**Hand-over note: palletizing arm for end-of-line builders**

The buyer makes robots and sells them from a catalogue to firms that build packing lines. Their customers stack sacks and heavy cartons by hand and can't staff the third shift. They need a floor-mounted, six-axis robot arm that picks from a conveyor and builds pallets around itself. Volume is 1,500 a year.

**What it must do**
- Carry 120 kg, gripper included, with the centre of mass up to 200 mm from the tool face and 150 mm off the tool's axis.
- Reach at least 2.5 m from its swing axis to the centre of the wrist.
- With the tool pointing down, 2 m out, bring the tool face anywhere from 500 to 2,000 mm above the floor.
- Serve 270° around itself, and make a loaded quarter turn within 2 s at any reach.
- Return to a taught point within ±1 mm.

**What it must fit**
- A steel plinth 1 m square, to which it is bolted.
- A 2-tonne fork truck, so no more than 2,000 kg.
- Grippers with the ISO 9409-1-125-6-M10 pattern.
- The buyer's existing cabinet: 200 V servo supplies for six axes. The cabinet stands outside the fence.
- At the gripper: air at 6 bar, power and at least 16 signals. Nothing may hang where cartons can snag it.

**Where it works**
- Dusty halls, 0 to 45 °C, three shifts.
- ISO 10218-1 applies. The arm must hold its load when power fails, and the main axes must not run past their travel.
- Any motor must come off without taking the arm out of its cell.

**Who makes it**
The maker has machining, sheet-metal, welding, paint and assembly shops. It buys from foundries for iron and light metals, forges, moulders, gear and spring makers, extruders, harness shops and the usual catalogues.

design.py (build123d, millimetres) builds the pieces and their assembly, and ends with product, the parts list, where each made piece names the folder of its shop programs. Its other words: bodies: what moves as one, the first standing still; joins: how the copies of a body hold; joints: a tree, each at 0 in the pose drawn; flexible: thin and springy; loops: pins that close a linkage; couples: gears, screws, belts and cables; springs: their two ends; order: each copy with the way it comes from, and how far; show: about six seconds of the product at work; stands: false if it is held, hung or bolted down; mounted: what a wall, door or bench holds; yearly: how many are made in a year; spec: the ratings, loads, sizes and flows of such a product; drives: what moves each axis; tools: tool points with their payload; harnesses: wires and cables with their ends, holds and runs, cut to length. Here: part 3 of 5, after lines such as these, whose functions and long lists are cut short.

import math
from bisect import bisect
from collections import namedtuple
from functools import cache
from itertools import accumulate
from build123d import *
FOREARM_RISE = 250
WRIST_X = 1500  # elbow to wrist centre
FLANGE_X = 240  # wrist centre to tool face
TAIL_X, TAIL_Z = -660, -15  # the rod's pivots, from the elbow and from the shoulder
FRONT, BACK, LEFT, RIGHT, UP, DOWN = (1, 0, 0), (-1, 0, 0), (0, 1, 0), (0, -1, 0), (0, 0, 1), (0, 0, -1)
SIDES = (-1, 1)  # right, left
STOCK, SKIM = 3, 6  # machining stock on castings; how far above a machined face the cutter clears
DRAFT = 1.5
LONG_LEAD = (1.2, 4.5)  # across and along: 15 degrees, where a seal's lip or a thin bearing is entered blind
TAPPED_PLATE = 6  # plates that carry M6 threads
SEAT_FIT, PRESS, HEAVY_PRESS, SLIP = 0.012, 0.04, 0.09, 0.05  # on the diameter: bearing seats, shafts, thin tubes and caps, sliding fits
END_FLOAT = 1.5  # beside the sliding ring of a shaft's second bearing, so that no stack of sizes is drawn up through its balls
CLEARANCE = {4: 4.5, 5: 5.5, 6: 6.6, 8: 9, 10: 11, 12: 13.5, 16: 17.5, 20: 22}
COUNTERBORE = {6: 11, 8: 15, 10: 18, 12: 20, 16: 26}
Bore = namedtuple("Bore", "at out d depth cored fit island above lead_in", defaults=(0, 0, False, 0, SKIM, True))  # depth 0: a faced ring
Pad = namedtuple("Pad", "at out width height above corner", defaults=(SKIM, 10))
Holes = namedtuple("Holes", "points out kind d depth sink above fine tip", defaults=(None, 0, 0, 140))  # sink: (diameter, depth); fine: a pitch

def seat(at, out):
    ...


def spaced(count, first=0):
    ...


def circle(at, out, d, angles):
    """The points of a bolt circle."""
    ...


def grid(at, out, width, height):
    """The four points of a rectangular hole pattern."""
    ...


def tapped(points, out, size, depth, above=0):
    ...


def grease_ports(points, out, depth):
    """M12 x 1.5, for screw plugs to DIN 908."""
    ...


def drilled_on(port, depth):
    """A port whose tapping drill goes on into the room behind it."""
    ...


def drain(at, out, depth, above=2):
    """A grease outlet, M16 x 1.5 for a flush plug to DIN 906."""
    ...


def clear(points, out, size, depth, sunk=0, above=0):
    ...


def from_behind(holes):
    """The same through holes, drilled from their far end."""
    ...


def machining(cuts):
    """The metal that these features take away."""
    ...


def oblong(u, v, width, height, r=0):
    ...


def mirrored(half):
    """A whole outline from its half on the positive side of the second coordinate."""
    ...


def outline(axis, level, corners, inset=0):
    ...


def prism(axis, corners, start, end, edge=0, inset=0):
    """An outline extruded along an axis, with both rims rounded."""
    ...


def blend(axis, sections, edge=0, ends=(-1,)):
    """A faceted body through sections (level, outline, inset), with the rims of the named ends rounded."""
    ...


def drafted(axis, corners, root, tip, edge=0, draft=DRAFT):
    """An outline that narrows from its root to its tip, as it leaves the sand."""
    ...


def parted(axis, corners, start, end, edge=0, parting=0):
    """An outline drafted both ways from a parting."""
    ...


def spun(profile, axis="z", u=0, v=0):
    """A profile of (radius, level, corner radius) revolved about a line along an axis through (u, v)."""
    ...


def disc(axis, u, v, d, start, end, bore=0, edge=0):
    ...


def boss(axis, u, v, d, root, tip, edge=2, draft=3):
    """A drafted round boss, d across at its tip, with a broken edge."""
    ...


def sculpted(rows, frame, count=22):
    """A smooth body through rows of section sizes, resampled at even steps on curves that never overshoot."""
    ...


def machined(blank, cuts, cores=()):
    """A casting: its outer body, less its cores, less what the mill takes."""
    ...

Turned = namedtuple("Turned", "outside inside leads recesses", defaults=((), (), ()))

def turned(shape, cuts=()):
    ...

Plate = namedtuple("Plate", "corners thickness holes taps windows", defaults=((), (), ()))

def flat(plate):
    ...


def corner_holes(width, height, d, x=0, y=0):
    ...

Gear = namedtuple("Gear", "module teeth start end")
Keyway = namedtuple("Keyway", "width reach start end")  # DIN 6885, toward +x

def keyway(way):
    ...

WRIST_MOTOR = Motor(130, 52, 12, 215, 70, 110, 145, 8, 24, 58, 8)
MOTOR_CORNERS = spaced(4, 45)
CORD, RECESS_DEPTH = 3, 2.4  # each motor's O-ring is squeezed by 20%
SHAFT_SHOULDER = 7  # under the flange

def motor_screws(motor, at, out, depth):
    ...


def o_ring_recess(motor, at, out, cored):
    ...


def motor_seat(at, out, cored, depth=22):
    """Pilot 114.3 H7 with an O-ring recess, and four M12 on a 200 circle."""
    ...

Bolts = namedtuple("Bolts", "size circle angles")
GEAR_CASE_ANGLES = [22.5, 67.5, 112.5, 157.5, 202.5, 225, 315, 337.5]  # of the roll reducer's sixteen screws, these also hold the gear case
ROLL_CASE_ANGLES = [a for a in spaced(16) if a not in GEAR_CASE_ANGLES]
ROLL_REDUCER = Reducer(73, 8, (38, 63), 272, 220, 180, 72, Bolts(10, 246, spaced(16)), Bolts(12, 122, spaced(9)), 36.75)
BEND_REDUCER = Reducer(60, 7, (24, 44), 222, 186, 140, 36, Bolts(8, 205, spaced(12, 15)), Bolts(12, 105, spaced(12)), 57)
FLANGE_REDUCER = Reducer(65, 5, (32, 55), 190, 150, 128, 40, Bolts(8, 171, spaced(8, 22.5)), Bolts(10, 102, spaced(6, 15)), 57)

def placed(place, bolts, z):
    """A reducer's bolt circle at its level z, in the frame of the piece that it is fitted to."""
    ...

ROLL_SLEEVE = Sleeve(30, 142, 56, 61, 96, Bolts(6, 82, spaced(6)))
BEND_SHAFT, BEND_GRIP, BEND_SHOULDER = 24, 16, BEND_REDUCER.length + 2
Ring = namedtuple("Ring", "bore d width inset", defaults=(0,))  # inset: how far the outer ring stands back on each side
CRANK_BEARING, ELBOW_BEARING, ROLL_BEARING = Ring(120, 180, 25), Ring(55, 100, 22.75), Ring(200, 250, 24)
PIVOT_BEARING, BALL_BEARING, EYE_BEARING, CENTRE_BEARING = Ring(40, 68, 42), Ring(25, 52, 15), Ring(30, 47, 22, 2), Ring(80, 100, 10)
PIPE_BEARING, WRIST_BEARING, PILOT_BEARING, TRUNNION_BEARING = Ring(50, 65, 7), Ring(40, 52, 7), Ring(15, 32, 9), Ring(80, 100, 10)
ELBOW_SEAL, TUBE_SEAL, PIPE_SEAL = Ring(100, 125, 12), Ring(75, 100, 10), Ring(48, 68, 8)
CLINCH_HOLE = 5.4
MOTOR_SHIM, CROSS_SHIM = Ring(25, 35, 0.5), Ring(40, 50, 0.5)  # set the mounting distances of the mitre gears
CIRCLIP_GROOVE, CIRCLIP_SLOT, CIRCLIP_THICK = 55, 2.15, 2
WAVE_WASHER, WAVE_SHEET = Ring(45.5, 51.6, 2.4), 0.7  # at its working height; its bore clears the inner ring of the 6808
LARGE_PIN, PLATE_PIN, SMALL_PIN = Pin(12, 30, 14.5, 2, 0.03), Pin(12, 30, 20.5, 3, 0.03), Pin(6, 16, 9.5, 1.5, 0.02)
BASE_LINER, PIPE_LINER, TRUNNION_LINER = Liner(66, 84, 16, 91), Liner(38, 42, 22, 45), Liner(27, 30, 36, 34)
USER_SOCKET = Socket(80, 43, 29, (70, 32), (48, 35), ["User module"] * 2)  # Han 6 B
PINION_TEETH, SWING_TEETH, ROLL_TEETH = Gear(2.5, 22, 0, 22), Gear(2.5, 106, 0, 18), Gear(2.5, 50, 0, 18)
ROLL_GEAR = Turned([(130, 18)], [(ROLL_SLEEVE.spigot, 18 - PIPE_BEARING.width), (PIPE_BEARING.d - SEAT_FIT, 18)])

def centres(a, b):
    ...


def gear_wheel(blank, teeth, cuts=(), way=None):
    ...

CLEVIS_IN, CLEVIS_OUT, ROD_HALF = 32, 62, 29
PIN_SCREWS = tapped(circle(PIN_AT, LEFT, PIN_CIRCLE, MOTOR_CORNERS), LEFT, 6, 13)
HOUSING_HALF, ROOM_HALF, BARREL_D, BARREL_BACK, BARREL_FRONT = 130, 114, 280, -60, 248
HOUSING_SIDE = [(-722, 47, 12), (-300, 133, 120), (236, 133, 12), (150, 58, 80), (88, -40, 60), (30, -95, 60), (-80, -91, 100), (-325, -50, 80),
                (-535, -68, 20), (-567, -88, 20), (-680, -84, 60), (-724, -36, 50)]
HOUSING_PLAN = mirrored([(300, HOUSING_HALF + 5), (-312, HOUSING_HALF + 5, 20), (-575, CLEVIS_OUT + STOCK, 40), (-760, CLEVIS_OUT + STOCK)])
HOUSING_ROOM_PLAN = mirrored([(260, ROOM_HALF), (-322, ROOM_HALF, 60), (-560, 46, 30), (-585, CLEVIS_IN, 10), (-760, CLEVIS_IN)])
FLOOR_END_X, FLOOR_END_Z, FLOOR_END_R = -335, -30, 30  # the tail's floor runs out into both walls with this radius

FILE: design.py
HOUSING_ROOM = [(-760, 18), (-706, 22), (-680, 44), (-680, 200), (BARREL_BACK - 1, 200), (BARREL_BACK - 1, 108, 8), (176, 108, 8), (134, 66, 60), (74, -32, 50), (24, -77, 50),
                (-78, -73, 90), (FLOOR_END_X, FLOOR_END_Z), (-760, FLOOR_END_Z)]
ROLL_CARRIER_X = BARREL_BACK + ROLL_REDUCER.flange[0]
ROLL_DRIVE = Pos(ROLL_CARRIER_X, 0, FOREARM_RISE) * Location(Plane(origin=(0, 0, 0), x_dir=RIGHT, z_dir=BACK))
WINDOW_AT = (66, -143, FOREARM_RISE + 4)
WINDOW_SCREWS = tapped(grid(WINDOW_AT, RIGHT, 62, 100), RIGHT, 6, 10)
BARREL_RIBS, RIB_HALF = (4, 150), 72
TAIL_PADS = [(-286, 133), (-396, 118)]  # x, and how far out the pad's face lies
TAIL_PAD_ZS = (22, 84)
PLUG_PLATE_SCREWS = clear([(*TAIL_PADS[0], z) for z in TAIL_PAD_ZS], LEFT, 8, TAIL_PADS[0][1] - ROOM_HALF, above=1)
USER_BOX_SCREWS = tapped([(-598, -CLEVIS_OUT, z) for z in (-62, -34)], RIGHT, 6, 10)
USER_WAY = [(-622, -70, 3), (-596, -26, 3), (-500, -26, 3), (-500, -44, 3), (-574, -52, 20), (-596, -70, 3)]  # through the tail's wall
USER_WAY_Z = (-18, 24)
KEEL_Y, KEEL_Z = 76, -96  # the two pads under the elbow
HOUSING_JIGGED = [tapped([(x, side * KEEL_Y, KEEL_Z) for x in (-36, 2) for side in SIDES], DOWN, 6, 10), tapped([(-512, -69, -65), (-446, -87, -59)], DOWN, 6, 10, 2)]
BEARING_DISC = Plate(ELBOW_BEARING.d - 0.5, 2)  # under each outer ring, it keeps the grease from the cables
ELBOW_BORE_DEPTH = ELBOW_SEAL.width + ELBOW_BEARING.width + BEARING_DISC.thickness
ELBOW_CORED = 90
HOUSING_CUTS = [
    Bore((BARREL_BACK, 0, FOREARM_RISE), BACK, BARREL_D - 2, 0, 208), Bore((BARREL_BACK, 0, FOREARM_RISE), BACK, ROLL_REDUCER.case_d, 34, 208, True),
    tapped(placed(ROLL_DRIVE, ROLL_REDUCER.case_bolts, ROLL_REDUCER.flange[0]), BACK, 10, 23),
    Bore((BARREL_FRONT, 0, FOREARM_RISE), FRONT, BARREL_D + 14, 0, 232), Bore((BARREL_FRONT, 0, FOREARM_RISE), FRONT, ROLL_BEARING.d, 22 + END_FLOAT, 232, True),
    Pad(WINDOW_AT, RIGHT, 92, 134), WINDOW_SCREWS, USER_BOX_SCREWS, PIN_SCREWS, PLUG_PLATE_SCREWS]
for side in SIDES:
    at, out = (0, side * HOUSING_HALF, 0), (0, side, 0)
    HOUSING_CUTS += [
        Bore(at, out, 164, 0, ELBOW_CORED - 4), Bore(at, out, ELBOW_SEAL.d, ELBOW_SEAL.width, ELBOW_CORED - 4, True),
        Bore((0, side * (HOUSING_HALF - ELBOW_SEAL.width), 0), out, ELBOW_BEARING.d, ELBOW_BORE_DEPTH - ELBOW_SEAL.width, ELBOW_CORED - 4, True, above=1),
        Pad((-655, side * CLEVIS_OUT, -10), out, 164, 190),
        tapped([(x, side * 146, FOREARM_RISE + s * RIB_HALF) for x in BARREL_RIBS for s in SIDES], out, 10, 16, 1),
        *(tapped([(x, side * y, z) for z in TAIL_PAD_ZS], out, 8, 12, 1) for x, y in TAIL_PADS[side > 0:])]
HOUSING_CUTS += [Bore((TAIL_X, side * CLEVIS_OUT, TAIL_Z), (0, side, 0), 50, 32, 0, True) for side in SIDES]


def housing_room():
    with BuildPart() as room:
        add(prism("y", HOUSING_ROOM, -140, 140))
        add(prism("z", HOUSING_ROOM_PLAN, -200, 250), mode=Mode.INTERSECT)
        with BuildSketch(Plane.XY.offset(FLOOR_END_Z)) as opening:
            add(Face(outline("z", 0, HOUSING_ROOM_PLAN)))
            split(bisect_by=Plane.YZ.offset(FLOOR_END_X), keep=Keep.BOTTOM)
            fillet(opening.vertices().group_by(Axis.X)[-1], FLOOR_END_R)
        extrude(amount=120, dir=DOWN)
        add([disc("y", 0, 0, 156, side * 84, side * 150) for side in SIDES], mode=Mode.SUBTRACT)
        add(prism("z", oblong(-45, 0, 410, 124, 20), -150, 50))
    return room.part


@cache
def elbow_housing_blank():
    with BuildPart() as housing:
        add(parted("y", HOUSING_SIDE, -HOUSING_HALF, HOUSING_HALF, 6))
        add(prism("z", HOUSING_PLAN, -200, 250), mode=Mode.INTERSECT)
        add(parted("y", oblong(90, 180, 290, 150, 20), -122, 122, 12))
        add(spun([(0, BARREL_BACK - STOCK), (BARREL_D / 2 - 2, BARREL_BACK - STOCK), (BARREL_D / 2 - 2, -25, 10), (134, -5, 10), (134, 185, 10), (BARREL_D / 2 + 2, 205, 10),
                  (BARREL_D / 2 + 2, BARREL_FRONT + STOCK), (0, BARREL_FRONT + STOCK)], "x", 0, FOREARM_RISE))
        add(drafted("y", oblong(WINDOW_AT[0], WINDOW_AT[2], 84, 124, 12), -105, WINDOW_AT[1] - STOCK))
        add([boss("z", x, y, 26, 360, 408, 3) for x in (-20, 128) for y in (-72, 72)])
        for side in SIDES:
            add(boss("y", 0, 0, 156, side * 120, side * (HOUSING_HALF + STOCK)))
            add(drafted("y", oblong(-104, 104, 276, 42, 6), side * 120, side * (HOUSING_HALF + 2), draft=8))  # for the name plate
            add(drafted("y", oblong(-122, -12, 24, 60, 6), side * 120, side * (HOUSING_HALF + 3), draft=8))
            add(prism("z", oblong(-17, side * KEEL_Y, 68, 30, 4), KEEL_Z, -84))
            for x in BARREL_RIBS:
                add(drafted("y", oblong(x, FOREARM_RISE, 22, 2 * RIB_HALF, 8), side * 100, side * 142))
                add([boss("y", x, FOREARM_RISE + s * RIB_HALF, 25, side * 100, side * 146) for s in SIDES])
            add([drafted("y", oblong(x, 53, 26, 90, 12), side * (y - 14), side * y, draft=8) for x, y in TAIL_PADS])
        add(housing_room(), mode=Mode.SUBTRACT)
        add(prism("z", USER_WAY, *USER_WAY_Z), mode=Mode.SUBTRACT)
        add(disc("y", 0, 0, ELBOW_CORED, -150, 150), mode=Mode.SUBTRACT)
    return housing.part


def elbow_housing_cores():
    with BuildPart() as core:
        add(spun([(0, -100), (107, -100), (107, -28), (120, -10, 6), (120, 205, 6), (118, 215), (118, 290), (0, 290)], "x", 0, FOREARM_RISE))
        add(prism("y", oblong(WINDOW_AT[0], WINDOW_AT[2], 46, 84, 8), -170, -90))
    return [core.part]


def make_elbow_housing():
    return machined(elbow_housing_blank(), [*HOUSING_CUTS, *HOUSING_JIGGED], elbow_housing_cores())


def make_bearing_disc():
    return flat(BEARING_DISC)

PLUG_PLATE_CLIP = (10, 150)
PLUG_PLATE = Plate(oblong(14, 86, 78, 152, 6), TAPPED_PLATE, taps=[*((0, z, 8) for z in TAIL_PAD_ZS), (*PLUG_PLATE_CLIP, 6)])  # inside the left wall, for the forearm harness


def make_plug_plate():
    return flat(PLUG_PLATE)


BARREL_COVER = Plate(oblong(0, 0, 78, 118, 8), 3, corner_holes(62, 100, CLEARANCE[6]))


def make_barrel_cover():
    return flat(BARREL_COVER)


# ---------------------------------------------------------------- user box on the tail, folded from sheet
SHEET, BEND_R = 2, 2
USER_BACK, USER_FRONT, USER_OUT, USER_BOTTOM, USER_TOP, USER_LIP = -675, -580, -203, -81, 37, 26
USER_SOCKETS, AIR_AT, BLANK_AT = [(-116, -50), (-116, 4)], (-178, 14), (-178, -36)  # y and z on the rear panel
USER_PORTS, USER_WINDOW = [(*AIR_AT, 16.5), (*BLANK_AT, 20)], oblong(-607, 3, 38, 42, 4)
USER_SIDE_SCREWS = [(USER_BACK + 15, USER_OUT, z) for z in (-64, 22)]
USER_FLOOR_SCREWS = [(x, -CLEVIS_OUT - 17, USER_BOTTOM) for x in (-657, -612)]
USER_NUTS = [Holes(points, out, "drill", CLINCH_HOLE, SHEET + 1) for points, out in (
    ([p for at in USER_SOCKETS for p in grid((USER_BACK, *at), BACK, *USER_SOCKET.screws)], BACK),
    ([(x, y + SHEET, z) for x, y, z in USER_SIDE_SCREWS], RIGHT), ([(x, y, z + SHEET) for x, y, z in USER_FLOOR_SCREWS], DOWN))]


def folded(axis, line, start, end):
    """A strip along a line of square turns (its outer face), with the metal on the inside of the turns."""
    spots = [Vector(*p) for p in line]
    ways = [(b - a).normalized() for a, b in zip(spots, spots[1:])]
    inward = [Vector(-w.Y, w.X) * math.copysign(SHEET, ways[0].cross(ways[1]).Z) for w in ways]
    inner = [spots[0] + inward[0], *(p + a + b for p, a, b in zip(spots[1:], inward, inward[1:])), spots[-1] + inward[-1]]
    bent = [0 < k < len(spots) - 1 for k in range(len(spots))]
    corners = [(p.X, p.Y, (BEND_R + SHEET) * b) for p, b in zip(spots, bent)] + [(p.X, p.Y, BEND_R * b) for p, b in zip(inner, bent)][::-1]
    return prism(axis, corners, start, end)


USER_LOW, USER_HIGH, USER_END = USER_BOTTOM + 7, USER_TOP - 5, USER_FRONT - 3  # the box's edges, clear of the lid's bends
USER_FLOOR, USER_ROOF, USER_ROOF_NECK = (USER_BACK + 9, USER_END), (USER_OUT + 2.5, -CLEVIS_OUT - 0.5), (USER_OUT + 7, -CLEVIS_OUT - 5)


def make_user_box():
    with BuildPart() as box:
        add(folded("z", [(USER_END, -CLEVIS_OUT), (USER_BACK, -CLEVIS_OUT), (USER_BACK, USER_OUT + SHEET), (USER_BACK + USER_LIP, USER_OUT + SHEET)], USER_LOW, USER_HIGH))
        add(folded("x", [(-CLEVIS_OUT, USER_LOW + 5), (-CLEVIS_OUT, USER_BOTTOM + SHEET), (-CLEVIS_OUT - USER_LIP, USER_BOTTOM + SHEET)], *USER_FLOOR))
        add(folded("y", [(USER_BACK, USER_HIGH - 5), (USER_BACK, USER_TOP), (USER_END, USER_TOP)], *USER_ROOF_NECK))
        add(prism("y", oblong(sum(USER_FLOOR) / 2, USER_TOP - SHEET / 2, USER_END - USER_FLOOR[0], SHEET), *USER_ROOF))
        panel = (USER_BACK, USER_BACK + SHEET)
        for at in USER_SOCKETS:
            add(prism("x", oblong(*at, *USER_SOCKET.window, 2), *panel), mode=Mode.SUBTRACT)
        add([disc("x", *port, *panel) for port in USER_PORTS], mode=Mode.SUBTRACT)
        add(prism("y", USER_WINDOW, -CLEVIS_OUT, -CLEVIS_OUT - SHEET), mode=Mode.SUBTRACT)
        add([disc("y", x, z, CLEARANCE[6], y, y - SHEET) for x, y, z in USER_BOX_SCREWS.points], mode=Mode.SUBTRACT)
        add(machining(USER_NUTS), mode=Mode.SUBTRACT)
    return box.part


USER_LID_IN, USER_LID_END, USER_FLAP = -CLEVIS_OUT - 1, USER_FRONT - 5, (USER_BOTTOM + 5, USER_TOP - 5)


def make_user_box_lid():
    with BuildPart() as lid:
        add(folded("x", [(USER_OUT, USER_TOP), (USER_OUT, USER_BOTTOM), (USER_LID_IN, USER_BOTTOM)], USER_BACK, USER_LID_END))
        add(folded("z", [(USER_LID_END - 5, USER_OUT), (USER_FRONT, USER_OUT), (USER_FRONT, USER_LID_IN)], *USER_FLAP))
        add([disc("y", x, z, CLEARANCE[4], y, y + SHEET) for x, y, z in USER_SIDE_SCREWS], mode=Mode.SUBTRACT)
        add([disc("z", x, y, CLEARANCE[4], z, z + SHEET) for x, y, z in USER_FLOOR_SCREWS], mode=Mode.SUBTRACT)
    return lid.part


# ---------------------------------------------------------------- axis 4: gear case, spindle and cable pipe
CASE_FACE = ROLL_CARRIER_X - ROLL_REDUCER.flange[1]
ROLL_MOTOR_AT = (-250, 0, FOREARM_RISE - centres(PINION_TEETH, ROLL_TEETH))
CASE_SCREWS = clear(placed(ROLL_DRIVE, ROLL_REDUCER.case_bolts._replace(angles=GEAR_CASE_ANGLES), ROLL_REDUCER.flange[1] + 47), BACK, 10, 47, 2, 2)
CASE_PLUGS = grease_ports([(-150, side * 100, 222) for side in SIDES], BACK, 18)
CASE_CLIP = tapped([(-190, -24, 80)], DOWN, 6, 11)
CASE_NIPPLE = tapped([(-166, 0, 343)], BACK, 6, 9)
CASE_POCKETS = Holes(placed(ROLL_DRIVE, ROLL_REDUCER.case_bolts._replace(angles=ROLL_CASE_ANGLES), ROLL_REDUCER.flange[1]), FRONT, "drill", COUNTERBORE[10], 11)  # over the reducer's own screws
CASE_O_RING, CASE_BORE_DEPTH = 214, ROLL_REDUCER.length - ROLL_REDUCER.flange[1] + RECESS_DEPTH  # it seals on the reducer's end, inside all screws
PIPE_SEAL_X = -192
GEAR_CASE_CUTS = [
    Bore((CASE_FACE, 0, FOREARM_RISE), FRONT, 284, 0, 200), Bore((CASE_FACE, 0, FOREARM_RISE), FRONT, ROLL_REDUCER.case_d, CASE_BORE_DEPTH, 196, True),
    Bore((PIPE_SEAL_X, 0, FOREARM_RISE), FRONT, PIPE_SEAL.d, PIPE_SEAL.width, 52, True, lead_in=False), CASE_POCKETS,
    Pad(ROLL_MOTOR_AT, BACK, 190, 190), *motor_seat(ROLL_MOTOR_AT, BACK, 64, 25), CASE_SCREWS, *(Bore(at, BACK, 22) for at in CASE_PLUGS.points), CASE_PLUGS,
    tapped([(-234, side * y, z) for side in SIDES for y, z in ((27, 306), (47, 262))], BACK, 5, 8, 1),
    Pad((-190, 0, 80), DOWN, 36, 84), CASE_CLIP]
GEAR_CASE_JIGGED = drilled_on(CASE_NIPPLE, 32)


@cache
def gear_case_blank():
    x, _, z = ROLL_MOTOR_AT
    with BuildPart() as case:
        add(spun([(0, CASE_FACE + STOCK), (137, CASE_FACE + STOCK), (136, -106, 4), (116, -108, 5), (112, -152, 14), (86, -153, 6), (82, -206, 14), (0, -206)], "x", 0, FOREARM_RISE))
        add([boss("x", v, w, 24, CASE_FACE + STOCK, u, draft=DRAFT) for u, v, w in CASE_SCREWS.points])
        add([boss("x", v, w, 24, -104, u - 4) for u, v, w in CASE_PLUGS.points])
        add(disc("x", 0, z, 130, x + 10, -112, edge=8))
        add(drafted("x", oblong(0, 341, 28, 32, 6), -144, CASE_NIPPLE.points[0][0], draft=3))
        pad = [(-88, 88, 18), (-54, 88, 14), (-38, 75, 20), (38, 75, 20), (54, 88, 14), (88, 88, 18), (88, 56, 16), (66, 32, 20)]
        add(prism("x", [(y, z + up, r) for up, y, r in mirrored(pad)], x - STOCK, x + 20))
        add(prism("x", [(-66, 236, 4), (66, 236, 4), (34, 315, 12), (-34, 315, 12)], -234, -200))  # hood round the pipe's mouth
        add(prism("x", [(-30, 227, 3), (30, 227, 3), (42, 250, 8), (21, 300, 8), (-21, 300, 8), (-42, 250, 8)], -240, -207), mode=Mode.SUBTRACT)
        add(prism("z", oblong(-190, -4, 24, 64, 6), 77, 112))
    return case.part


def gear_case_cores():
    with BuildPart() as core:
        add(spun([(0, -50), (102, -50), (99, -140, 8), (72, -141, 6), (71, -190, 6), (27, -190), (27, -212), (0, -212)], "x", 0, FOREARM_RISE))
        add(disc("x", 0, ROLL_MOTOR_AT[2], 68, -280, -134, edge=6))
        add([disc("x", 0.96 * y, z + 1, 18, -136, -118) for _, y, z in CASE_PLUGS.points])
    return [core.part]


def make_gear_case():
    return machined(gear_case_blank(), [*GEAR_CASE_CUTS, *GEAR_CASE_JIGGED], gear_case_cores())


FOREARM_START, FOREARM_END, SPINDLE_START = 250, 905, ROLL_CARRIER_X - 5
FOREARM_BOLTS = Bolts(12, 168, spaced(10))
PIPE_START, PIPE_SUNK = -206, 31  # the cable pipe is pressed in up to a shoulder
SPINDLE = Turned([(d, x - SPINDLE_START) for d, x in (
    (100 - SLIP, ROLL_CARRIER_X), (144, 216), (212, FOREARM_START - ROLL_BEARING.width), (ROLL_BEARING.bore, FOREARM_START), (140 - SLIP, FOREARM_START + 5))],
    [(80, PIPE_SUNK), (70, 40), (120, FOREARM_START + 5 - SPINDLE_START)])
SPINDLE_SCREWS = clear(placed(Pos(), FOREARM_BOLTS, 216 - SPINDLE_START), DOWN, 12, 34)
SPINDLE_CUTS = [tapped(placed(Pos(), ROLL_REDUCER.carrier_bolts, 5), DOWN, 12, 24), clear(placed(Pos(), FOREARM_BOLTS, FOREARM_START - SPINDLE_START), UP, 12, 34)]
PIPE_BEARING_X = ROLL_CARRIER_X - ROLL_SLEEVE.end - ROLL_GEAR.inside[0][1]
# A snap ring SW 50 behind the bearing keeps it in its gear. It has no lugs, and so meets the inner ring only
SNAP_RING, SNAP_SLOT, SNAP_COLLAR = Ring(49, 53.6, 1.5), 1.6, 2
SNAP_RING_X, PIPE_SEAT_D = PIPE_BEARING_X - PIPE_BEARING.width - END_FLOAT, PIPE_BEARING.bore - SEAT_FIT
PIPE_SEAT_X = SNAP_RING_X - SNAP_SLOT - SNAP_COLLAR - LONG_LEAD[1]
CABLE_PIPE = Turned([(d, x - PIPE_START) for d, x in (
    (PIPE_SEAL.bore, PIPE_SEAT_X), (PIPE_SEAT_D, SNAP_RING_X - SNAP_SLOT), (SNAP_RING.bore, SNAP_RING_X), (PIPE_SEAT_D, PIPE_BEARING_X + END_FLOAT),
    (54, SPINDLE_START + 1), (80 + HEAVY_PRESS, SPINDLE_START + PIPE_SUNK))],
    [(PIPE_LINER.d, SPINDLE_START + PIPE_SUNK - PIPE_START)], (0, PIPE_SEAT_X - PIPE_START))


def make_spindle():
    return turned(SPINDLE, SPINDLE_CUTS)


def make_cable_pipe():
    return turned(CABLE_PIPE)


# ---------------------------------------------------------------- forearm, along its own axis
FOREARM_FRAME = Plane(origin=(0, 0, 0), x_dir=FRONT, z_dir=LEFT)
FOREARM_SECTIONS = [(268, 128, 128, 2), (300, 119, 114, 2.5), (360, 117, 108, 3.2), (600, 115, 106, 3.6), (760, 112, 105, 3.4), (850, 108, 103, 2.8), (890, 108, 103, 2.7)]
FOREARM_WALL, ROOT_X = 11, 290  # toward the flange's inner face the wall grows to twice its thickness
FOREARM_ROWS = [(x, -high, high, -wide, wide, full, full, 0) for x, high, wide, full in FOREARM_SECTIONS]
FOREARM_ROOM = [({890: 940}.get(x, x), a + FOREARM_WALL, b - FOREARM_WALL, c + FOREARM_WALL, d - FOREARM_WALL, *rest) for x, a, b, c, d, *rest in FOREARM_ROWS]
ROOT_HAUNCH = [(0, FOREARM_START), (140, FOREARM_START), (140, 520), (89, ROOT_X, 20), (0, ROOT_X)]
WRIST_FLANGE = oblong(0, 0, 232, 270, 38)
WRIST_BOLTS = [(s * y, t * z) for y, z in ((99, 94), (74, 118)) for s in SIDES for t in SIDES]
WRIST_SCREWS = clear([(FOREARM_END - 20, y, z) for y, z in WRIST_BOLTS], BACK, 12, 20)
WRIST_DOWELS = [(FOREARM_END, 0, side * 120) for side in SIDES]
COVER_XS, COVER_Y, COVER_SCREWS = (590, 775), 110, (148, 96)
FOREARM_COVERS = [tapped(grid((x, COVER_Y, 0), LEFT, *COVER_SCREWS), LEFT, 6, 12) for x in COVER_XS]
FOREARM_BOSSES = tapped([(322, 114, side * 44) for side in SIDES], LEFT, 12, 14)
FOREARM_THREADS = tapped([(sum(COVER_XS) / 2, COVER_Y, side * 44) for side in SIDES], LEFT, 12, 24)
FOREARM_CUTS = [
    Bore((FOREARM_START, 0, 0), BACK, 284, 0, 124), Bore((FOREARM_START, 0, 0), BACK, 284, 1.5, island=216), Bore((FOREARM_START, 0, 0), BACK, 140, 6, 124, True),
    tapped(circle((FOREARM_START, 0, 0), BACK, FOREARM_BOLTS.circle, FOREARM_BOLTS.angles), BACK, 12, 25),
    Pad((FOREARM_END, 0, 0), FRONT, 250, 290), Holes(WRIST_DOWELS, FRONT, "ream", 12, 15), from_behind(WRIST_SCREWS),
    *(Pad((FOREARM_END - 31, s * y, t * z), (0, 0, t), 22, 44, 138 - z) for y, z in ((76, 108), (101, 84.5)) for s in SIDES for t in SIDES),
    Pad((682, COVER_Y, 0), LEFT, 376, 136), *FOREARM_COVERS, *(Bore(at, LEFT, 32) for at in FOREARM_BOSSES.points), FOREARM_BOSSES, FOREARM_THREADS]


@cache
def forearm_blank():
    with BuildPart() as arm:
        add(sculpted(FOREARM_ROWS, FOREARM_FRAME))
        add(spun([(0, FOREARM_START - STOCK), (137, FOREARM_START - STOCK), (137, 274, 6), (121, 279, 14), (100, 345), (0, 345)], "x"))
        add(prism("x", WRIST_FLANGE, FOREARM_END - 22, FOREARM_END + STOCK))
        add([blend("z", [(side * 98, oblong(FOREARM_END - 90, 0, 170, 100, 20)), (side * 132, oblong(FOREARM_END - 20, 0, 24, 80, 10))]) for side in SIDES])  # ramps up to the wrist's flange
        add([drafted("y", oblong(x, 0, 172, 120, 14), 80, COVER_Y + STOCK, draft=4) for x in COVER_XS])
        add([boss("y", x, z, 26, 92, y + STOCK) for x, y, z in FOREARM_BOSSES.points])
        add(drafted("y", oblong(FOREARM_BOSSES.points[0][0], 0, 20, 88), 101, 113, draft=4))
        add([drafted("y", oblong(x, z, 44, 25), 84, y + STOCK - 1, draft=4) for x, y, z in FOREARM_THREADS.points])
    return arm.part


def forearm_cores():
    with BuildPart() as core:
        add(sculpted(FOREARM_ROOM, FOREARM_FRAME))
        add(spun(ROOT_HAUNCH, "x"), mode=Mode.SUBTRACT)
        add(disc("x", 0, 0, 128, 210, 300))
        add([prism("y", oblong(x, 0, 132, 82, 16), 60, 140) for x in COVER_XS])
    return [core.part]


def make_forearm():
    return machined(forearm_blank(), FOREARM_CUTS, forearm_cores())


FOREARM_COVER = Plate(oblong(0, 0, 166, 114, 10), TAPPED_PLATE, corner_holes(*COVER_SCREWS, CLEARANCE[6]), [(-50, -20, 6)])


def make_forearm_cover():
    return flat(FOREARM_COVER)


# ---------------------------------------------------------------- wrist, in the forearm's frame
CROSS_TEETH, IDLER_TEETH = Gear(2, 40, 127, 144), Gear(2, 78, 0, 17)
IDLER_XS = [WRIST_X - k * centres(IDLER_TEETH, IDLER_TEETH) for k in (2, 1)]
CROSS_X = IDLER_XS[0] - centres(CROSS_TEETH, IDLER_TEETH)
BULKHEAD_X, PRONG_IN, THICK_OUT, THIN_OUT, GEAR_FLOOR, GEAR_Y = 985, 95, -172, 142, -146, -151
FORK_BODY = mirrored([(1275, 110, 34), (1010, 136, 200), (880, 138, 34)])
THICK_PRONG = mirrored([(WRIST_X + 153, 166, 150), (1062, 116, 60), (1003, 62, 30)])
PRONG_RELIEF, BEND_BOSS_D = 3, 240  # round the bend reducer's boss, the thick prong stands back from the flange reducer that swings over it
THIN_PRONG = mirrored([(WRIST_X + 100, 97, 95), (1060, 114, 200), (930, 96, 30)])
BEND_DRIVE = seat((WRIST_X, 6 - PRONG_IN, 0), RIGHT)
BEND_SEAT = 6 - PRONG_IN - BEND_REDUCER.flange[0]
FORK_COVER_BOLTS = [(x, side * z) for x, z in ((1015, 56), (1150, 113), (1330, 128), (1510, 143), (1626, 68)) for side in SIDES]
RETAINER_HOLES = (32, 94)
RETAINER_SCREWS = tapped(grid((CROSS_X, GEAR_FLOOR, 0), RIGHT, *RETAINER_HOLES), RIGHT, 5, 11)
FORK_THREAD = tapped([(950, -116, 0)], RIGHT, 12, 14)
COVER_DOWELS = [(1240, THICK_OUT, 120.5), (1420, THICK_OUT, -135.5)]
PRONG_SEAT, PRONG_STEP = 112, 1278  # the thin prong comes on with the wrist body, and is dowelled and screwed
PRONG_BOLTS = [(x, side * z) for x, z in ((978, 80), (1220, 45)) for side in SIDES]
PRONG_DOWELS = [(1090, PRONG_SEAT, side * 86) for side in SIDES]
MITRE_PORTS = [drain((CROSS_X - 26, -26, side * 130), (0, 0, side), 34, 4) for side in SIDES]  # grease in and out, on both sides of the mitre gears' mesh
FORK_JIGGED = [*(holes for port in MITRE_PORTS for holes in port), tapped([(x, -118, -64) for x in (962, 984)], RIGHT, 6, 10)]
FORK_CUTS = [
    Pad((FOREARM_END, 0, 0), BACK, 260, 296), tapped([(FOREARM_END, y, z) for y, z in WRIST_BOLTS], BACK, 12, 24), Holes(WRIST_DOWELS, BACK, "ream", 12, 17),
    Bore((BULKHEAD_X, 0, 0), BACK, 176, 0, 100), Bore((BULKHEAD_X, 0, 0), BACK, WRIST_MOTOR.pilot, 8, 100, True, lead_in=False),
    o_ring_recess(WRIST_MOTOR, (BULKHEAD_X, 0, 0), BACK, WRIST_MOTOR.pilot), motor_screws(WRIST_MOTOR, (BULKHEAD_X, 0, 0), BACK, 16),
    Pad((1328, THICK_OUT, 0), RIGHT, 670, 330), tapped([(x, THICK_OUT, z) for x, z in FORK_COVER_BOLTS], RIGHT, 6, 14), Holes(COVER_DOWELS, RIGHT, "ream", 6, 10),
    Bore((WRIST_X, BEND_SEAT, 0), RIGHT, 226, 0, 176), Bore((WRIST_X, BEND_SEAT, 0), RIGHT, BEND_REDUCER.case_d, 20, 176, True),
    tapped(placed(BEND_DRIVE, BEND_REDUCER.case_bolts, BEND_REDUCER.flange[0]), RIGHT, 8, 21),
    Pad((CROSS_X, GEAR_FLOOR, 0), RIGHT, 78, 112), Bore((CROSS_X, GEAR_FLOOR, 0), RIGHT, PIVOT_BEARING.d, PIVOT_BEARING.width, 58, True), RETAINER_SCREWS,
    *(cut for x in IDLER_XS for cut in (Bore((x, GEAR_Y - 2, 0), RIGHT, 44), Bore((x, GEAR_Y - 2, 0), RIGHT, 25, 12, 0, True), tapped([(x, GEAR_Y + 10, 0)], RIGHT, 8, 18))),
    Bore(FORK_THREAD.points[0], RIGHT, 24), FORK_THREAD,
    Pad((1090, PRONG_SEAT, 0), LEFT, 390, 280), tapped([(x, PRONG_SEAT, z) for x, z in PRONG_BOLTS], LEFT, 12, 29), Holes(PRONG_DOWELS, LEFT, "ream", 12, 15)]


@cache
def fork_blank():
    with BuildPart() as fork:
        add(parted("y", FORK_BODY, -118, 118, 28))
        add(prism("x", oblong(0, 0, 400, 400), 800, FOREARM_END - STOCK), mode=Mode.SUBTRACT)
        add(blend("y", [(THICK_OUT - STOCK, THICK_PRONG), (-PRONG_IN - PRONG_RELIEF, THICK_PRONG, -2)], 12))
        add(boss("y", WRIST_X, 0, BEND_BOSS_D, BEND_SEAT, -PRONG_IN))
        add(prism("y", oblong(PRONG_STEP - 19, 0, 36, 80, 4), 84, 120))  # a lip carries the leads' way on to the prong plate
        add(prism("y", oblong(1100, 0, 500, 400), PRONG_SEAT + STOCK, 200), mode=Mode.SUBTRACT)
        add(blend("y", [(THICK_OUT - 9, THICK_PRONG, 17), (GEAR_FLOOR + 6, THICK_PRONG, 19)], 5), mode=Mode.SUBTRACT)
        add([drafted("y", oblong(CROSS_X, 0, 77, 111, 12), -130, GEAR_FLOOR - STOCK), *(boss("y", x, 0, 33, -130, GEAR_Y - 5, 1) for x in IDLER_XS)])
        add([boss("y", WRIST_X, 0, 230, -160, BEND_SEAT - STOCK, 0), boss("y", WRIST_X, 0, 178, -130, -90, 0)], mode=Mode.SUBTRACT)
    return fork.part


def fork_cores():
    with BuildPart() as core:
        add(disc("x", 0, 0, 196, 860, BULKHEAD_X - STOCK, edge=6))
        add(disc("x", 0, 0, 103, 970, 1020))
        add(prism("y", oblong(1066, 0, 116, 200, 20), -92, 58, 10))
        add(disc("y", CROSS_X, 0, 61, -190, -60))
        add(prism("y", oblong(1199, 0, 122, 186, 24), -102, 88, 14))
        add(prism("y", oblong(1055, 0, 210, 76, 14), 72, 104, 8))
        add(prism("y", oblong(1100, 0, 180, 120, 20), 74, 140, 8))
    return [core.part]


def make_fork():
    return machined(fork_blank(), [*FORK_CUTS, *FORK_JIGGED], fork_cores())


PRONG_SCREWS = clear([(x, THIN_OUT, z) for x, z in PRONG_BOLTS], LEFT, 12, THIN_OUT - PRONG_SEAT, 13, 1)
CORE_PLUG_D, CORE_PLUG_SUNK = 32, 5
# The leads of axis 6 lie in a coil over the prong plate, which carries the trunnion's bearing. The thin prong, milled smooth inside, is their lid.
PRONG_PLATE_D, PRONG_PLATE_THICK, COIL_ROOM_D, COIL_ROOM_TOP = 170, 10, 156, THIN_OUT - 6
PRONG_LEDGE = PRONG_IN + PRONG_PLATE_THICK
PRONG_PLATE_BOLTS, PRONG_PLATE_DOWELS = [*((x, -73) for x in (-50, -90, -115, -140, -206)), (-206, 73)], [(-70, -66), (-200, 48)]  # x and z from the wrist centre
COIL_TAIL, TAIL_WAY = (-125, 36), 110
TAIL_WAY_Z = (COIL_ROOM_D - TAIL_WAY) / 2
THIN_PRONG_CUTS = [
    Pad((PRONG_STEP - 180, PRONG_SEAT, 0), RIGHT, 360, 256), Holes(PRONG_DOWELS, RIGHT, "ream", 12, 17),
    Pad((WRIST_X - 115, PRONG_LEDGE, 0), RIGHT, 250, PRONG_PLATE_D + 2, 12), Bore((WRIST_X, PRONG_LEDGE, 0), RIGHT, PRONG_PLATE_D + 2, 0, 144, above=12),
    Pad((WRIST_X - 85, COIL_ROOM_TOP, TAIL_WAY_Z), RIGHT, 190, TAIL_WAY, 32), Bore((WRIST_X, COIL_ROOM_TOP, 0), RIGHT, COIL_ROOM_D, 0, 24, above=32),
    tapped([(WRIST_X + x, PRONG_LEDGE, z) for x, z in PRONG_PLATE_BOLTS], RIGHT, 6, 16), Holes([(WRIST_X + x, PRONG_LEDGE, z) for x, z in PRONG_PLATE_DOWELS], RIGHT, "ream", PLATE_PIN.d, 21),
    Bore((WRIST_X, THIN_OUT, 0), LEFT, CORE_PLUG_D, CORE_PLUG_SUNK, 24, True), PRONG_SCREWS]


@cache
def thin_prong_blank():
    with BuildPart() as prong:
        add(parted("y", THIN_PRONG, PRONG_IN, THIN_OUT, 12, PRONG_SEAT - STOCK))
        add(drafted("y", oblong(PRONG_STEP - 198, 0, 400, 300), PRONG_IN - 1, PRONG_SEAT - STOCK, draft=3), mode=Mode.SUBTRACT)
    return prong.part


def thin_prong_cores():
    """The way of the leads and the room for their coil, both open toward the fork."""
    with BuildPart() as core:
        add(prism("y", oblong(1100, 0, 180, 120, 20), 84, THIN_OUT - 10, 6))
        add(prism("y", oblong(1255, 0, 180, 52, 8), 84, COIL_ROOM_TOP - 2, 6))
        add(prism("y", oblong(WRIST_X - 85, TAIL_WAY_Z, 184, TAIL_WAY - 2 * STOCK, 12), 84, COIL_ROOM_TOP - STOCK, 4))
        add(disc("y", WRIST_X, 0, COIL_ROOM_D - 8, 84, COIL_ROOM_TOP - STOCK, edge=4))
        add(prism("y", mirrored([(WRIST_X + 83, 83, 82), (PRONG_STEP - 10, 83, 4)]), 84, PRONG_LEDGE - STOCK))
        add(disc("y", WRIST_X, 0, 26, 120, 165))
    return [core.part]


def make_thin_prong():
    return machined(thin_prong_blank(), THIN_PRONG_CUTS, thin_prong_cores())


# The prong plate lies about the wrist centre, with its side toward the leads at z = 0.
PRONG_PLATE = Plate(mirrored([(PRONG_PLATE_D / 2, PRONG_PLATE_D / 2, PRONG_PLATE_D / 2 - 0.5), (PRONG_STEP - WRIST_X, PRONG_PLATE_D / 2, 3)]), PRONG_PLATE_THICK,
                    [(0, 0, TRUNNION_BEARING.d - 4)])
PRONG_PLATE_SCREWS = clear([(*at, PRONG_PLATE_THICK) for at in PRONG_PLATE_BOLTS], UP, 6, PRONG_PLATE_THICK, 6)
PRONG_PLATE_CUTS = [Bore((0, 0, PRONG_PLATE_THICK), UP, TRUNNION_BEARING.d, PRONG_PLATE_THICK + 0.5, TRUNNION_BEARING.d - 4, True), PRONG_PLATE_SCREWS,
                    Holes([(*at, PRONG_PLATE_THICK) for at in PRONG_PLATE_DOWELS], UP, "ream", PLATE_PIN.d, PRONG_PLATE_THICK + 1),
                    tapped([(*COIL_TAIL, PRONG_PLATE_THICK)], UP, 6, PRONG_PLATE_THICK + 2), Bore((0, 0, 0), DOWN, COIL_ROOM_D - 2, 2, TRUNNION_BEARING.d - 4)]


def make_prong_plate():
    return machined(flat(PRONG_PLATE), PRONG_PLATE_CUTS)


COVER_OUT = THICK_OUT - 13
FORK_COVER_SCREWS = clear([(x, COVER_OUT, z) for x, z in FORK_COVER_BOLTS], RIGHT, 6, 13, 7, 1)
FORK_COVER_PLUGS = grease_ports([(x, COVER_OUT + 2, z) for x, z in ((1105, 15), (1432, 84), (1432, -84))], RIGHT, 15)
FORK_COVER_CUTS = [
    Pad((1328, THICK_OUT, 0), LEFT, 670, 330), Bore((WRIST_X, THICK_OUT, 0), LEFT, WRIST_BEARING.d, WRIST_BEARING.width + WAVE_WASHER.width, 0, True),
    Holes(COVER_DOWELS, LEFT, "ream", 6, 7),
    FORK_COVER_SCREWS, *(Bore(at, RIGHT, 20) for at in FORK_COVER_PLUGS.points), FORK_COVER_PLUGS]


def fork_cover_blank():
    return drafted("y", THICK_PRONG, THICK_OUT + STOCK, COVER_OUT, 4, 3)


def make_fork_cover():
    return machined(fork_cover_blank(), FORK_COVER_CUTS)


CROSS_START = 25  # from the mitre gears' apex to the shaft's inner end
CROSS_SHAFT = Turned([(WRIST_MOTOR.shaft, 35), (PIVOT_BEARING.bore - 1, 79), (PIVOT_BEARING.bore + SEAT_FIT, 121), (49, 127), (84, 144)])
CROSS_KEY = (8, 22, 18, 8)  # DIN 6885 A: width, length, its middle from the shaft's end, its floor from the axis
MITRE_MODULE, MITRE_TEETH, MITRE_FRONT, MITRE_BACK = 2.5, 22, 21, 58
CROSS_END = tapped([(0, 0, 0)], DOWN, 8, 20)
BEVEL_SPACER_LENGTH = -GEAR_FLOOR - PIVOT_BEARING.width - MITRE_BACK - CROSS_SHIM.width
MOTOR_SPACER_LENGTH = CROSS_X - BULKHEAD_X - MITRE_BACK - SHAFT_SHOULDER - MOTOR_SHIM.width
BEVEL_SPACER = Turned([(49, BEVEL_SPACER_LENGTH)], [(40, BEVEL_SPACER_LENGTH)])
MOTOR_SPACER = Turned([(34, MOTOR_SPACER_LENGTH)], [(WRIST_MOTOR.shaft + 0.1, MOTOR_SPACER_LENGTH)])
END_WASHER = Turned([(30, 4)], [(CLEARANCE[8], 4)])
# An idler's bearing lies between a circlip, toward the fork, and a lip.
IDLER_HUB, IDLER_SEAT = 5, 7
IDLER_LIP, IDLER_RIM = IDLER_SEAT + BALL_BEARING.width, IDLER_TEETH._replace(start=IDLER_HUB, end=IDLER_HUB + IDLER_TEETH.end)
IDLER = Turned([(70, IDLER_HUB), (160, IDLER_RIM.end), (70, IDLER_LIP + 2)], [(BALL_BEARING.d - 2 * SEAT_FIT, IDLER_LIP), (47, IDLER_LIP + 2)],
               recesses=[(CIRCLIP_GROOVE, IDLER_SEAT - CIRCLIP_SLOT, IDLER_SEAT)])
IDLER_STUD = Turned([(BALL_BEARING.bore, 26), (32, 29)], [(CLEARANCE[8], 20), (COUNTERBORE[8], 29)])
BEND_GEAR = Turned([(160, 17), (44, 21), (WRIST_BEARING.bore + SEAT_FIT, 28)], [(BEND_SHAFT, BEND_GRIP), (32, 28)])
BEND_KEYWAY = Keyway(8, 15.3, 0, BEND_GRIP)
RETAINER = Plate(oblong(0, 0, 76, 108, 16), 3, [(0, 0, 61), *corner_holes(*RETAINER_HOLES, CLEARANCE[5])])
# The trunnion takes its bearing and the prong plate, and is then pressed into the wrist body up to its shoulder and screwed down. Its flange carries the leads' clip, and is the floor of their coil.
TRUNNION_D, TRUNNION_SUNK, TRUNNION_COLLAR, TRUNNION_LENGTH = 37, 14, 25, 32
TRUNNION = Turned([(TRUNNION_D + PRESS, TRUNNION_SUNK), (TRUNNION_BEARING.bore + SEAT_FIT, TRUNNION_COLLAR), (84, TRUNNION_LENGTH - TAPPED_PLATE), (COIL_ROOM_D - 6, TRUNNION_LENGTH)],
                  [(TRUNNION_LINER.d, TRUNNION_LENGTH)])
TRUNNION_CIRCLE = 54
TRUNNION_SCREWS = clear(circle((0, 0, TRUNNION_LENGTH), UP, TRUNNION_CIRCLE, MOTOR_CORNERS), UP, 6, TRUNNION_LENGTH - TRUNNION_SUNK, 6)
COIL_START = 110  # degrees from the front, where the clip stands with the wrist straight
TRUNNION_CLIP = tapped(circle((0, 0, TRUNNION_LENGTH), UP, 88, [-COIL_START]), UP, 6, TAPPED_PLATE + 2)
TRUNNION_CAP = Turned([(CORE_PLUG_D + HEAVY_PRESS, 4)])  # shuts the core's hole


def make_key():
    width, length, middle, floor = CROSS_KEY
    with BuildPart() as key:
        with BuildSketch(Plane.YZ.offset(floor)):
            with Locations((0, middle)):
                SlotOverall(length, width, rotation=90)
        extrude(amount=7)
    return key.part


def make_cross_shaft():
    with BuildPart() as shaft:
        add(gear_wheel(CROSS_SHAFT, CROSS_TEETH, [CROSS_END]))
        add(make_key(), mode=Mode.SUBTRACT)
    return shaft.part


def make_bevel_spacer():
    return turned(BEVEL_SPACER)


def make_motor_spacer():
    return turned(MOTOR_SPACER)


def make_end_washer():
    return turned(END_WASHER)


def make_idler():
    return gear_wheel(IDLER, IDLER_RIM)


def make_idler_stud():
    return turned(IDLER_STUD)


def make_bend_gear():
    return gear_wheel(BEND_GEAR, IDLER_TEETH, way=BEND_KEYWAY)


def make_retainer():
    return flat(RETAINER)


def make_trunnion():
    return turned(TRUNNION, [TRUNNION_SCREWS, TRUNNION_CLIP])


def make_trunnion_cap():
    return turned(TRUNNION_CAP)


def make_mitre_gear():
    """A stock mitre gear: the apex of its cones at the origin, its hub toward +z."""
    r, m, slope = MITRE_MODULE * MITRE_TEETH / 2, MITRE_MODULE, math.sqrt(0.5)
    root, bore = 1.25 * m * slope, (WRIST_MOTOR.shaft - SEAT_FIT) / 2
    heights = [(-1.4 * m, 0.42), (-0.5 * m, 0.31), (0, 0.225), (0.5 * m, 0.16), (m, 0.08)]  # over the pitch cone; half the tooth in pitches
    heel = [Vector(r + h * slope, side * min(w, 0.27) * math.pi * m, r - h * slope) for side in SIDES for h, w in heights[::side]]
    with BuildPart() as tooth:
        loft([Face(Wire.make_polygon([p * f for p in heel])) for f in (0.72, 0.995)], ruled=True)
    with BuildPart() as gear:
        add(spun([(bore, MITRE_FRONT), (MITRE_FRONT * (r - root) / (r + root), MITRE_FRONT), (r - root, r + root), (23, r + 5), (23, MITRE_BACK), (bore, MITRE_BACK)]))
        add([Rot(0, 0, a) * tooth.part for a in spaced(MITRE_TEETH)])
        add(keyway(Keyway(8, 15.3, 10, MITRE_BACK)), mode=Mode.SUBTRACT)
    return gear.part

# The wrist body lies about the wrist centre, and the tool flange stands on its back face.
WRIST_MOTOR_X, BODY_FRONT, EAR_FACE, TOOL_THICK = 95, 150, 92, 35
FLANGE_DRIVE = seat((FLANGE_X - TOOL_THICK, 0, 0), BACK)
WRIST_PORTS = [tapped([(131, 0, side * 99)], (0, 0, side), 10, 16) for side in SIDES]  # grease inlet and vent of axis 6
WRIST_GREASE_WAYS = [holes for port in WRIST_PORTS for holes in drilled_on(port, 34)]
WRIST_BODY_CUTS = [
    Pad((-75, -84, 0), BACK, 34, 76),  # a flat on the ear for the piece to stand on
    Bore((BODY_FRONT, 0, 0), FRONT, 214, 0, 130), Bore((BODY_FRONT, 0, 0), FRONT, FLANGE_REDUCER.case_d, 11, 130, True),
    tapped(placed(FLANGE_DRIVE, FLANGE_REDUCER.case_bolts, FLANGE_REDUCER.flange[1]), FRONT, 8, 18),
    Pad((WRIST_MOTOR_X, 0, 0), BACK, 138, 138, corner=31.5), Bore((WRIST_MOTOR_X, 0, 0), BACK, WRIST_MOTOR.pilot, 8, 60, True, lead_in=False),
    o_ring_recess(WRIST_MOTOR, (WRIST_MOTOR_X, 0, 0), BACK, WRIST_MOTOR.pilot), motor_screws(WRIST_MOTOR, (WRIST_MOTOR_X, 0, 0), BACK, 16),
    Bore((0, -EAR_FACE, 0), RIGHT, 170), Bore((0, -EAR_FACE, 0), RIGHT, BEND_REDUCER.carrier_d, 3, 0, True),
    tapped(placed(Pos(-WRIST_X, 0, 0) * BEND_DRIVE, BEND_REDUCER.carrier_bolts, 0), RIGHT, 12, 24),
    Bore((0, 3 - EAR_FACE, 0), RIGHT, PILOT_BEARING.d, PILOT_BEARING.width, 0, True, above=1), Bore((0, 3 - EAR_FACE + PILOT_BEARING.width, 0), RIGHT, 26, 1, above=1),
    Bore((0, EAR_FACE, 0), LEFT, 100), Bore((0, EAR_FACE, 0), LEFT, TRUNNION_LINER.d + 1, 24, above=1),
    Bore((0, EAR_FACE, 0), LEFT, TRUNNION_D, TRUNNION_SUNK + 0.5, TRUNNION_LINER.d, True, above=1), tapped(circle((0, EAR_FACE, 0), LEFT, TRUNNION_CIRCLE, MOTOR_CORNERS), LEFT, 6, 10)]


@cache
def wrist_body_blank():
    with BuildPart() as body:
        add(spun([(0, -30), (104, -30), (104, 112, 20), (96, 132, 10), (96, BODY_FRONT + STOCK), (0, BODY_FRONT + STOCK)], "x"))
        add(prism("y", mirrored([(170, 110), (70, 110), (-14, 66, 8)]), 1 - EAR_FACE, EAR_FACE - 1), mode=Mode.INTERSECT)
        add([boss("y", 0, 0, 158, -69, -EAR_FACE - STOCK), boss("y", 0, 0, 88, 69, EAR_FACE + STOCK)])
        add(prism("x", oblong(0, 0, 140, 140, 16), -100, WRIST_MOTOR_X - STOCK), mode=Mode.SUBTRACT)
        add(prism("x", oblong(65, 0, 20, 24, 4), -100, 0), mode=Mode.SUBTRACT)  # the motor's leads run in this groove as it goes in
        add(prism("z", mirrored([(88, 12, 8), (-12, 74), (-100, 74)]), -120, 120), mode=Mode.SUBTRACT)
        add(spun([(0, 80), (32, 80), (32, 120), (66, 120, 6), (70, 160), (0, 160)], "x"), mode=Mode.SUBTRACT)
    return body.part


def make_wrist_body():
    return machined(wrist_body_blank(), [*WRIST_BODY_CUTS, *WRIST_GREASE_WAYS])


# Tool face to ISO 9409-1-125-6-M10: register 160, bore 80 H7, six M10 and a 10 H7 dowel hole on 125.
TOOL_FLANGE = Turned([(160, TOOL_THICK + 4)], [(FLANGE_REDUCER.carrier_d, 4), (0, TOOL_THICK - 4), (80, TOOL_THICK + 4)])
TOOL_FACE = (0, 0, TOOL_THICK + 4)
TOOL_SCREWS = clear(placed(Rot(180, 0, 0), FLANGE_REDUCER.carrier_bolts, -TOOL_FACE[2]), UP, 10, TOOL_THICK, 11)
TOOL_FLANGE_CUTS = [TOOL_SCREWS, tapped(circle(TOOL_FACE, UP, 125, spaced(6, 30)), UP, 10, 18), Holes(circle(TOOL_FACE, UP, 125, [0]), UP, "ream", 10, 12)]
TOOL_PORT = tapped([(-79.5, 0, 12)], BACK, 10, 14, 1)  # the grease outlet of axis 6
TOOL_GREASE_WAY = [*drilled_on(TOOL_PORT, 82), Holes([(0, 0, 4)], DOWN, "drill", 6, 8)]


def make_tool_flange():
    return turned(TOOL_FLANGE, [*TOOL_FLANGE_CUTS, *TOOL_GREASE_WAY])


# ---------------------------------------------------------------- where each copy sits, in the order of assembly
# Screws go in with threadlocker, and the flat joints of the grease rooms get flange sealant; neither is drawn
# Dowels, bushes, seals and grommets come oversize for their holes, and are drawn as they sit
PLACES, BODIES, JOINS, ORDER, CLIPS, MODULES = {}, {"base": []}, [], [], {}, {}


def spot(frame, at=(0, 0, 0)):
    return [round(v, 3) for v in (frame * Pos(*at)).position]


def heading(frame, way):
    return [round(v, 6) for v in ((frame * Pos(*way)).position - frame.position).normalized()]


def fit(piece, body, *places):
    """Places copies of a piece on a body, and gives their names."""
    first = len(PLACES.setdefault(piece, []))
    PLACES[piece] += places
    names = [f"{piece}-{first + k + 1}" for k in range(len(places))]
    BODIES.setdefault(body, []).extend(names)
    return names


def put(names, frame=None, way=UP, travel=80):
    return {"put": names, "from": heading(frame, way), "travel": travel} if frame else {"put": names}


def led(names, frame, *moves):
    """Copies that come in by several straight moves, given from their place outward."""
    return {"put": names, "path": [[round(Vector(move).length * v, 3) for v in heading(frame, move)] for move in moves]}


def mount(piece, body, place, way=UP, travel=80, join=None):
    """One copy, brought in along a way of its own frame; join is (copy, kind)."""
    names = fit(piece, body, place)
    if join:
        JOINS.append([names[0], *join])
    return put(names, place, way, travel)


def screw(size, body, frame, places, head="Screw", travel=0):
    return put(fit(f"{head} {size}", body, *[frame * p for p in places]), frame * places[0], UP, travel or int(size.split("x")[1]) + 5)


def screws_from_the_side(size, body, frame, places, moves):
    """Screws whose straight way in is barred; those on the right take the mirrored moves."""
    sides = {side: [frame * p for p in places if p.position.Y * side > 0] for side in SIDES}
    return [led(fit(f"Screw {size}", body, *found), frame, *((x, side * y, z) for x, y, z in moves)) for side, found in sides.items() if found]


def group(name, steps, frame, way=UP, travel=150):
    return [{"group": name, "steps": steps}, put(["@" + name], frame, way, travel)]


def bearing(name, place, housing, shaft, way=UP):
    """Both rings of a bearing; housing and shaft are (body, the copy that the ring is pressed to, or None if it slides on its seat)."""
    rings = fit(f"{name} outer ring", housing[0], place) + fit(f"{name} inner ring", shaft[0], place)
    JOINS.extend([ring, to, "press"] for ring, (_, to) in zip(rings, (housing, shaft)) if to)  # a seat of nominal size is a transition fit, held by shoulders
    return put(rings, place, way)


def reducer(name, place, case, carrier, more=(), way=UP):
    return put([*fit(f"{name} reducer case", case, place), *fit(f"{name} reducer carrier", carrier, place), *more], place, way, 220)


def mitre_gear(body, apex, shaft):
    washer = apex * seat((0, 0, MITRE_FRONT), DOWN)
    return [mount("Mitre gear", body, apex, DOWN, join=(shaft, "press")), mount("End washer", body, washer), screw("M8x25", body, washer, [Pos(0, 0, END_WASHER.outside[0][1])])]
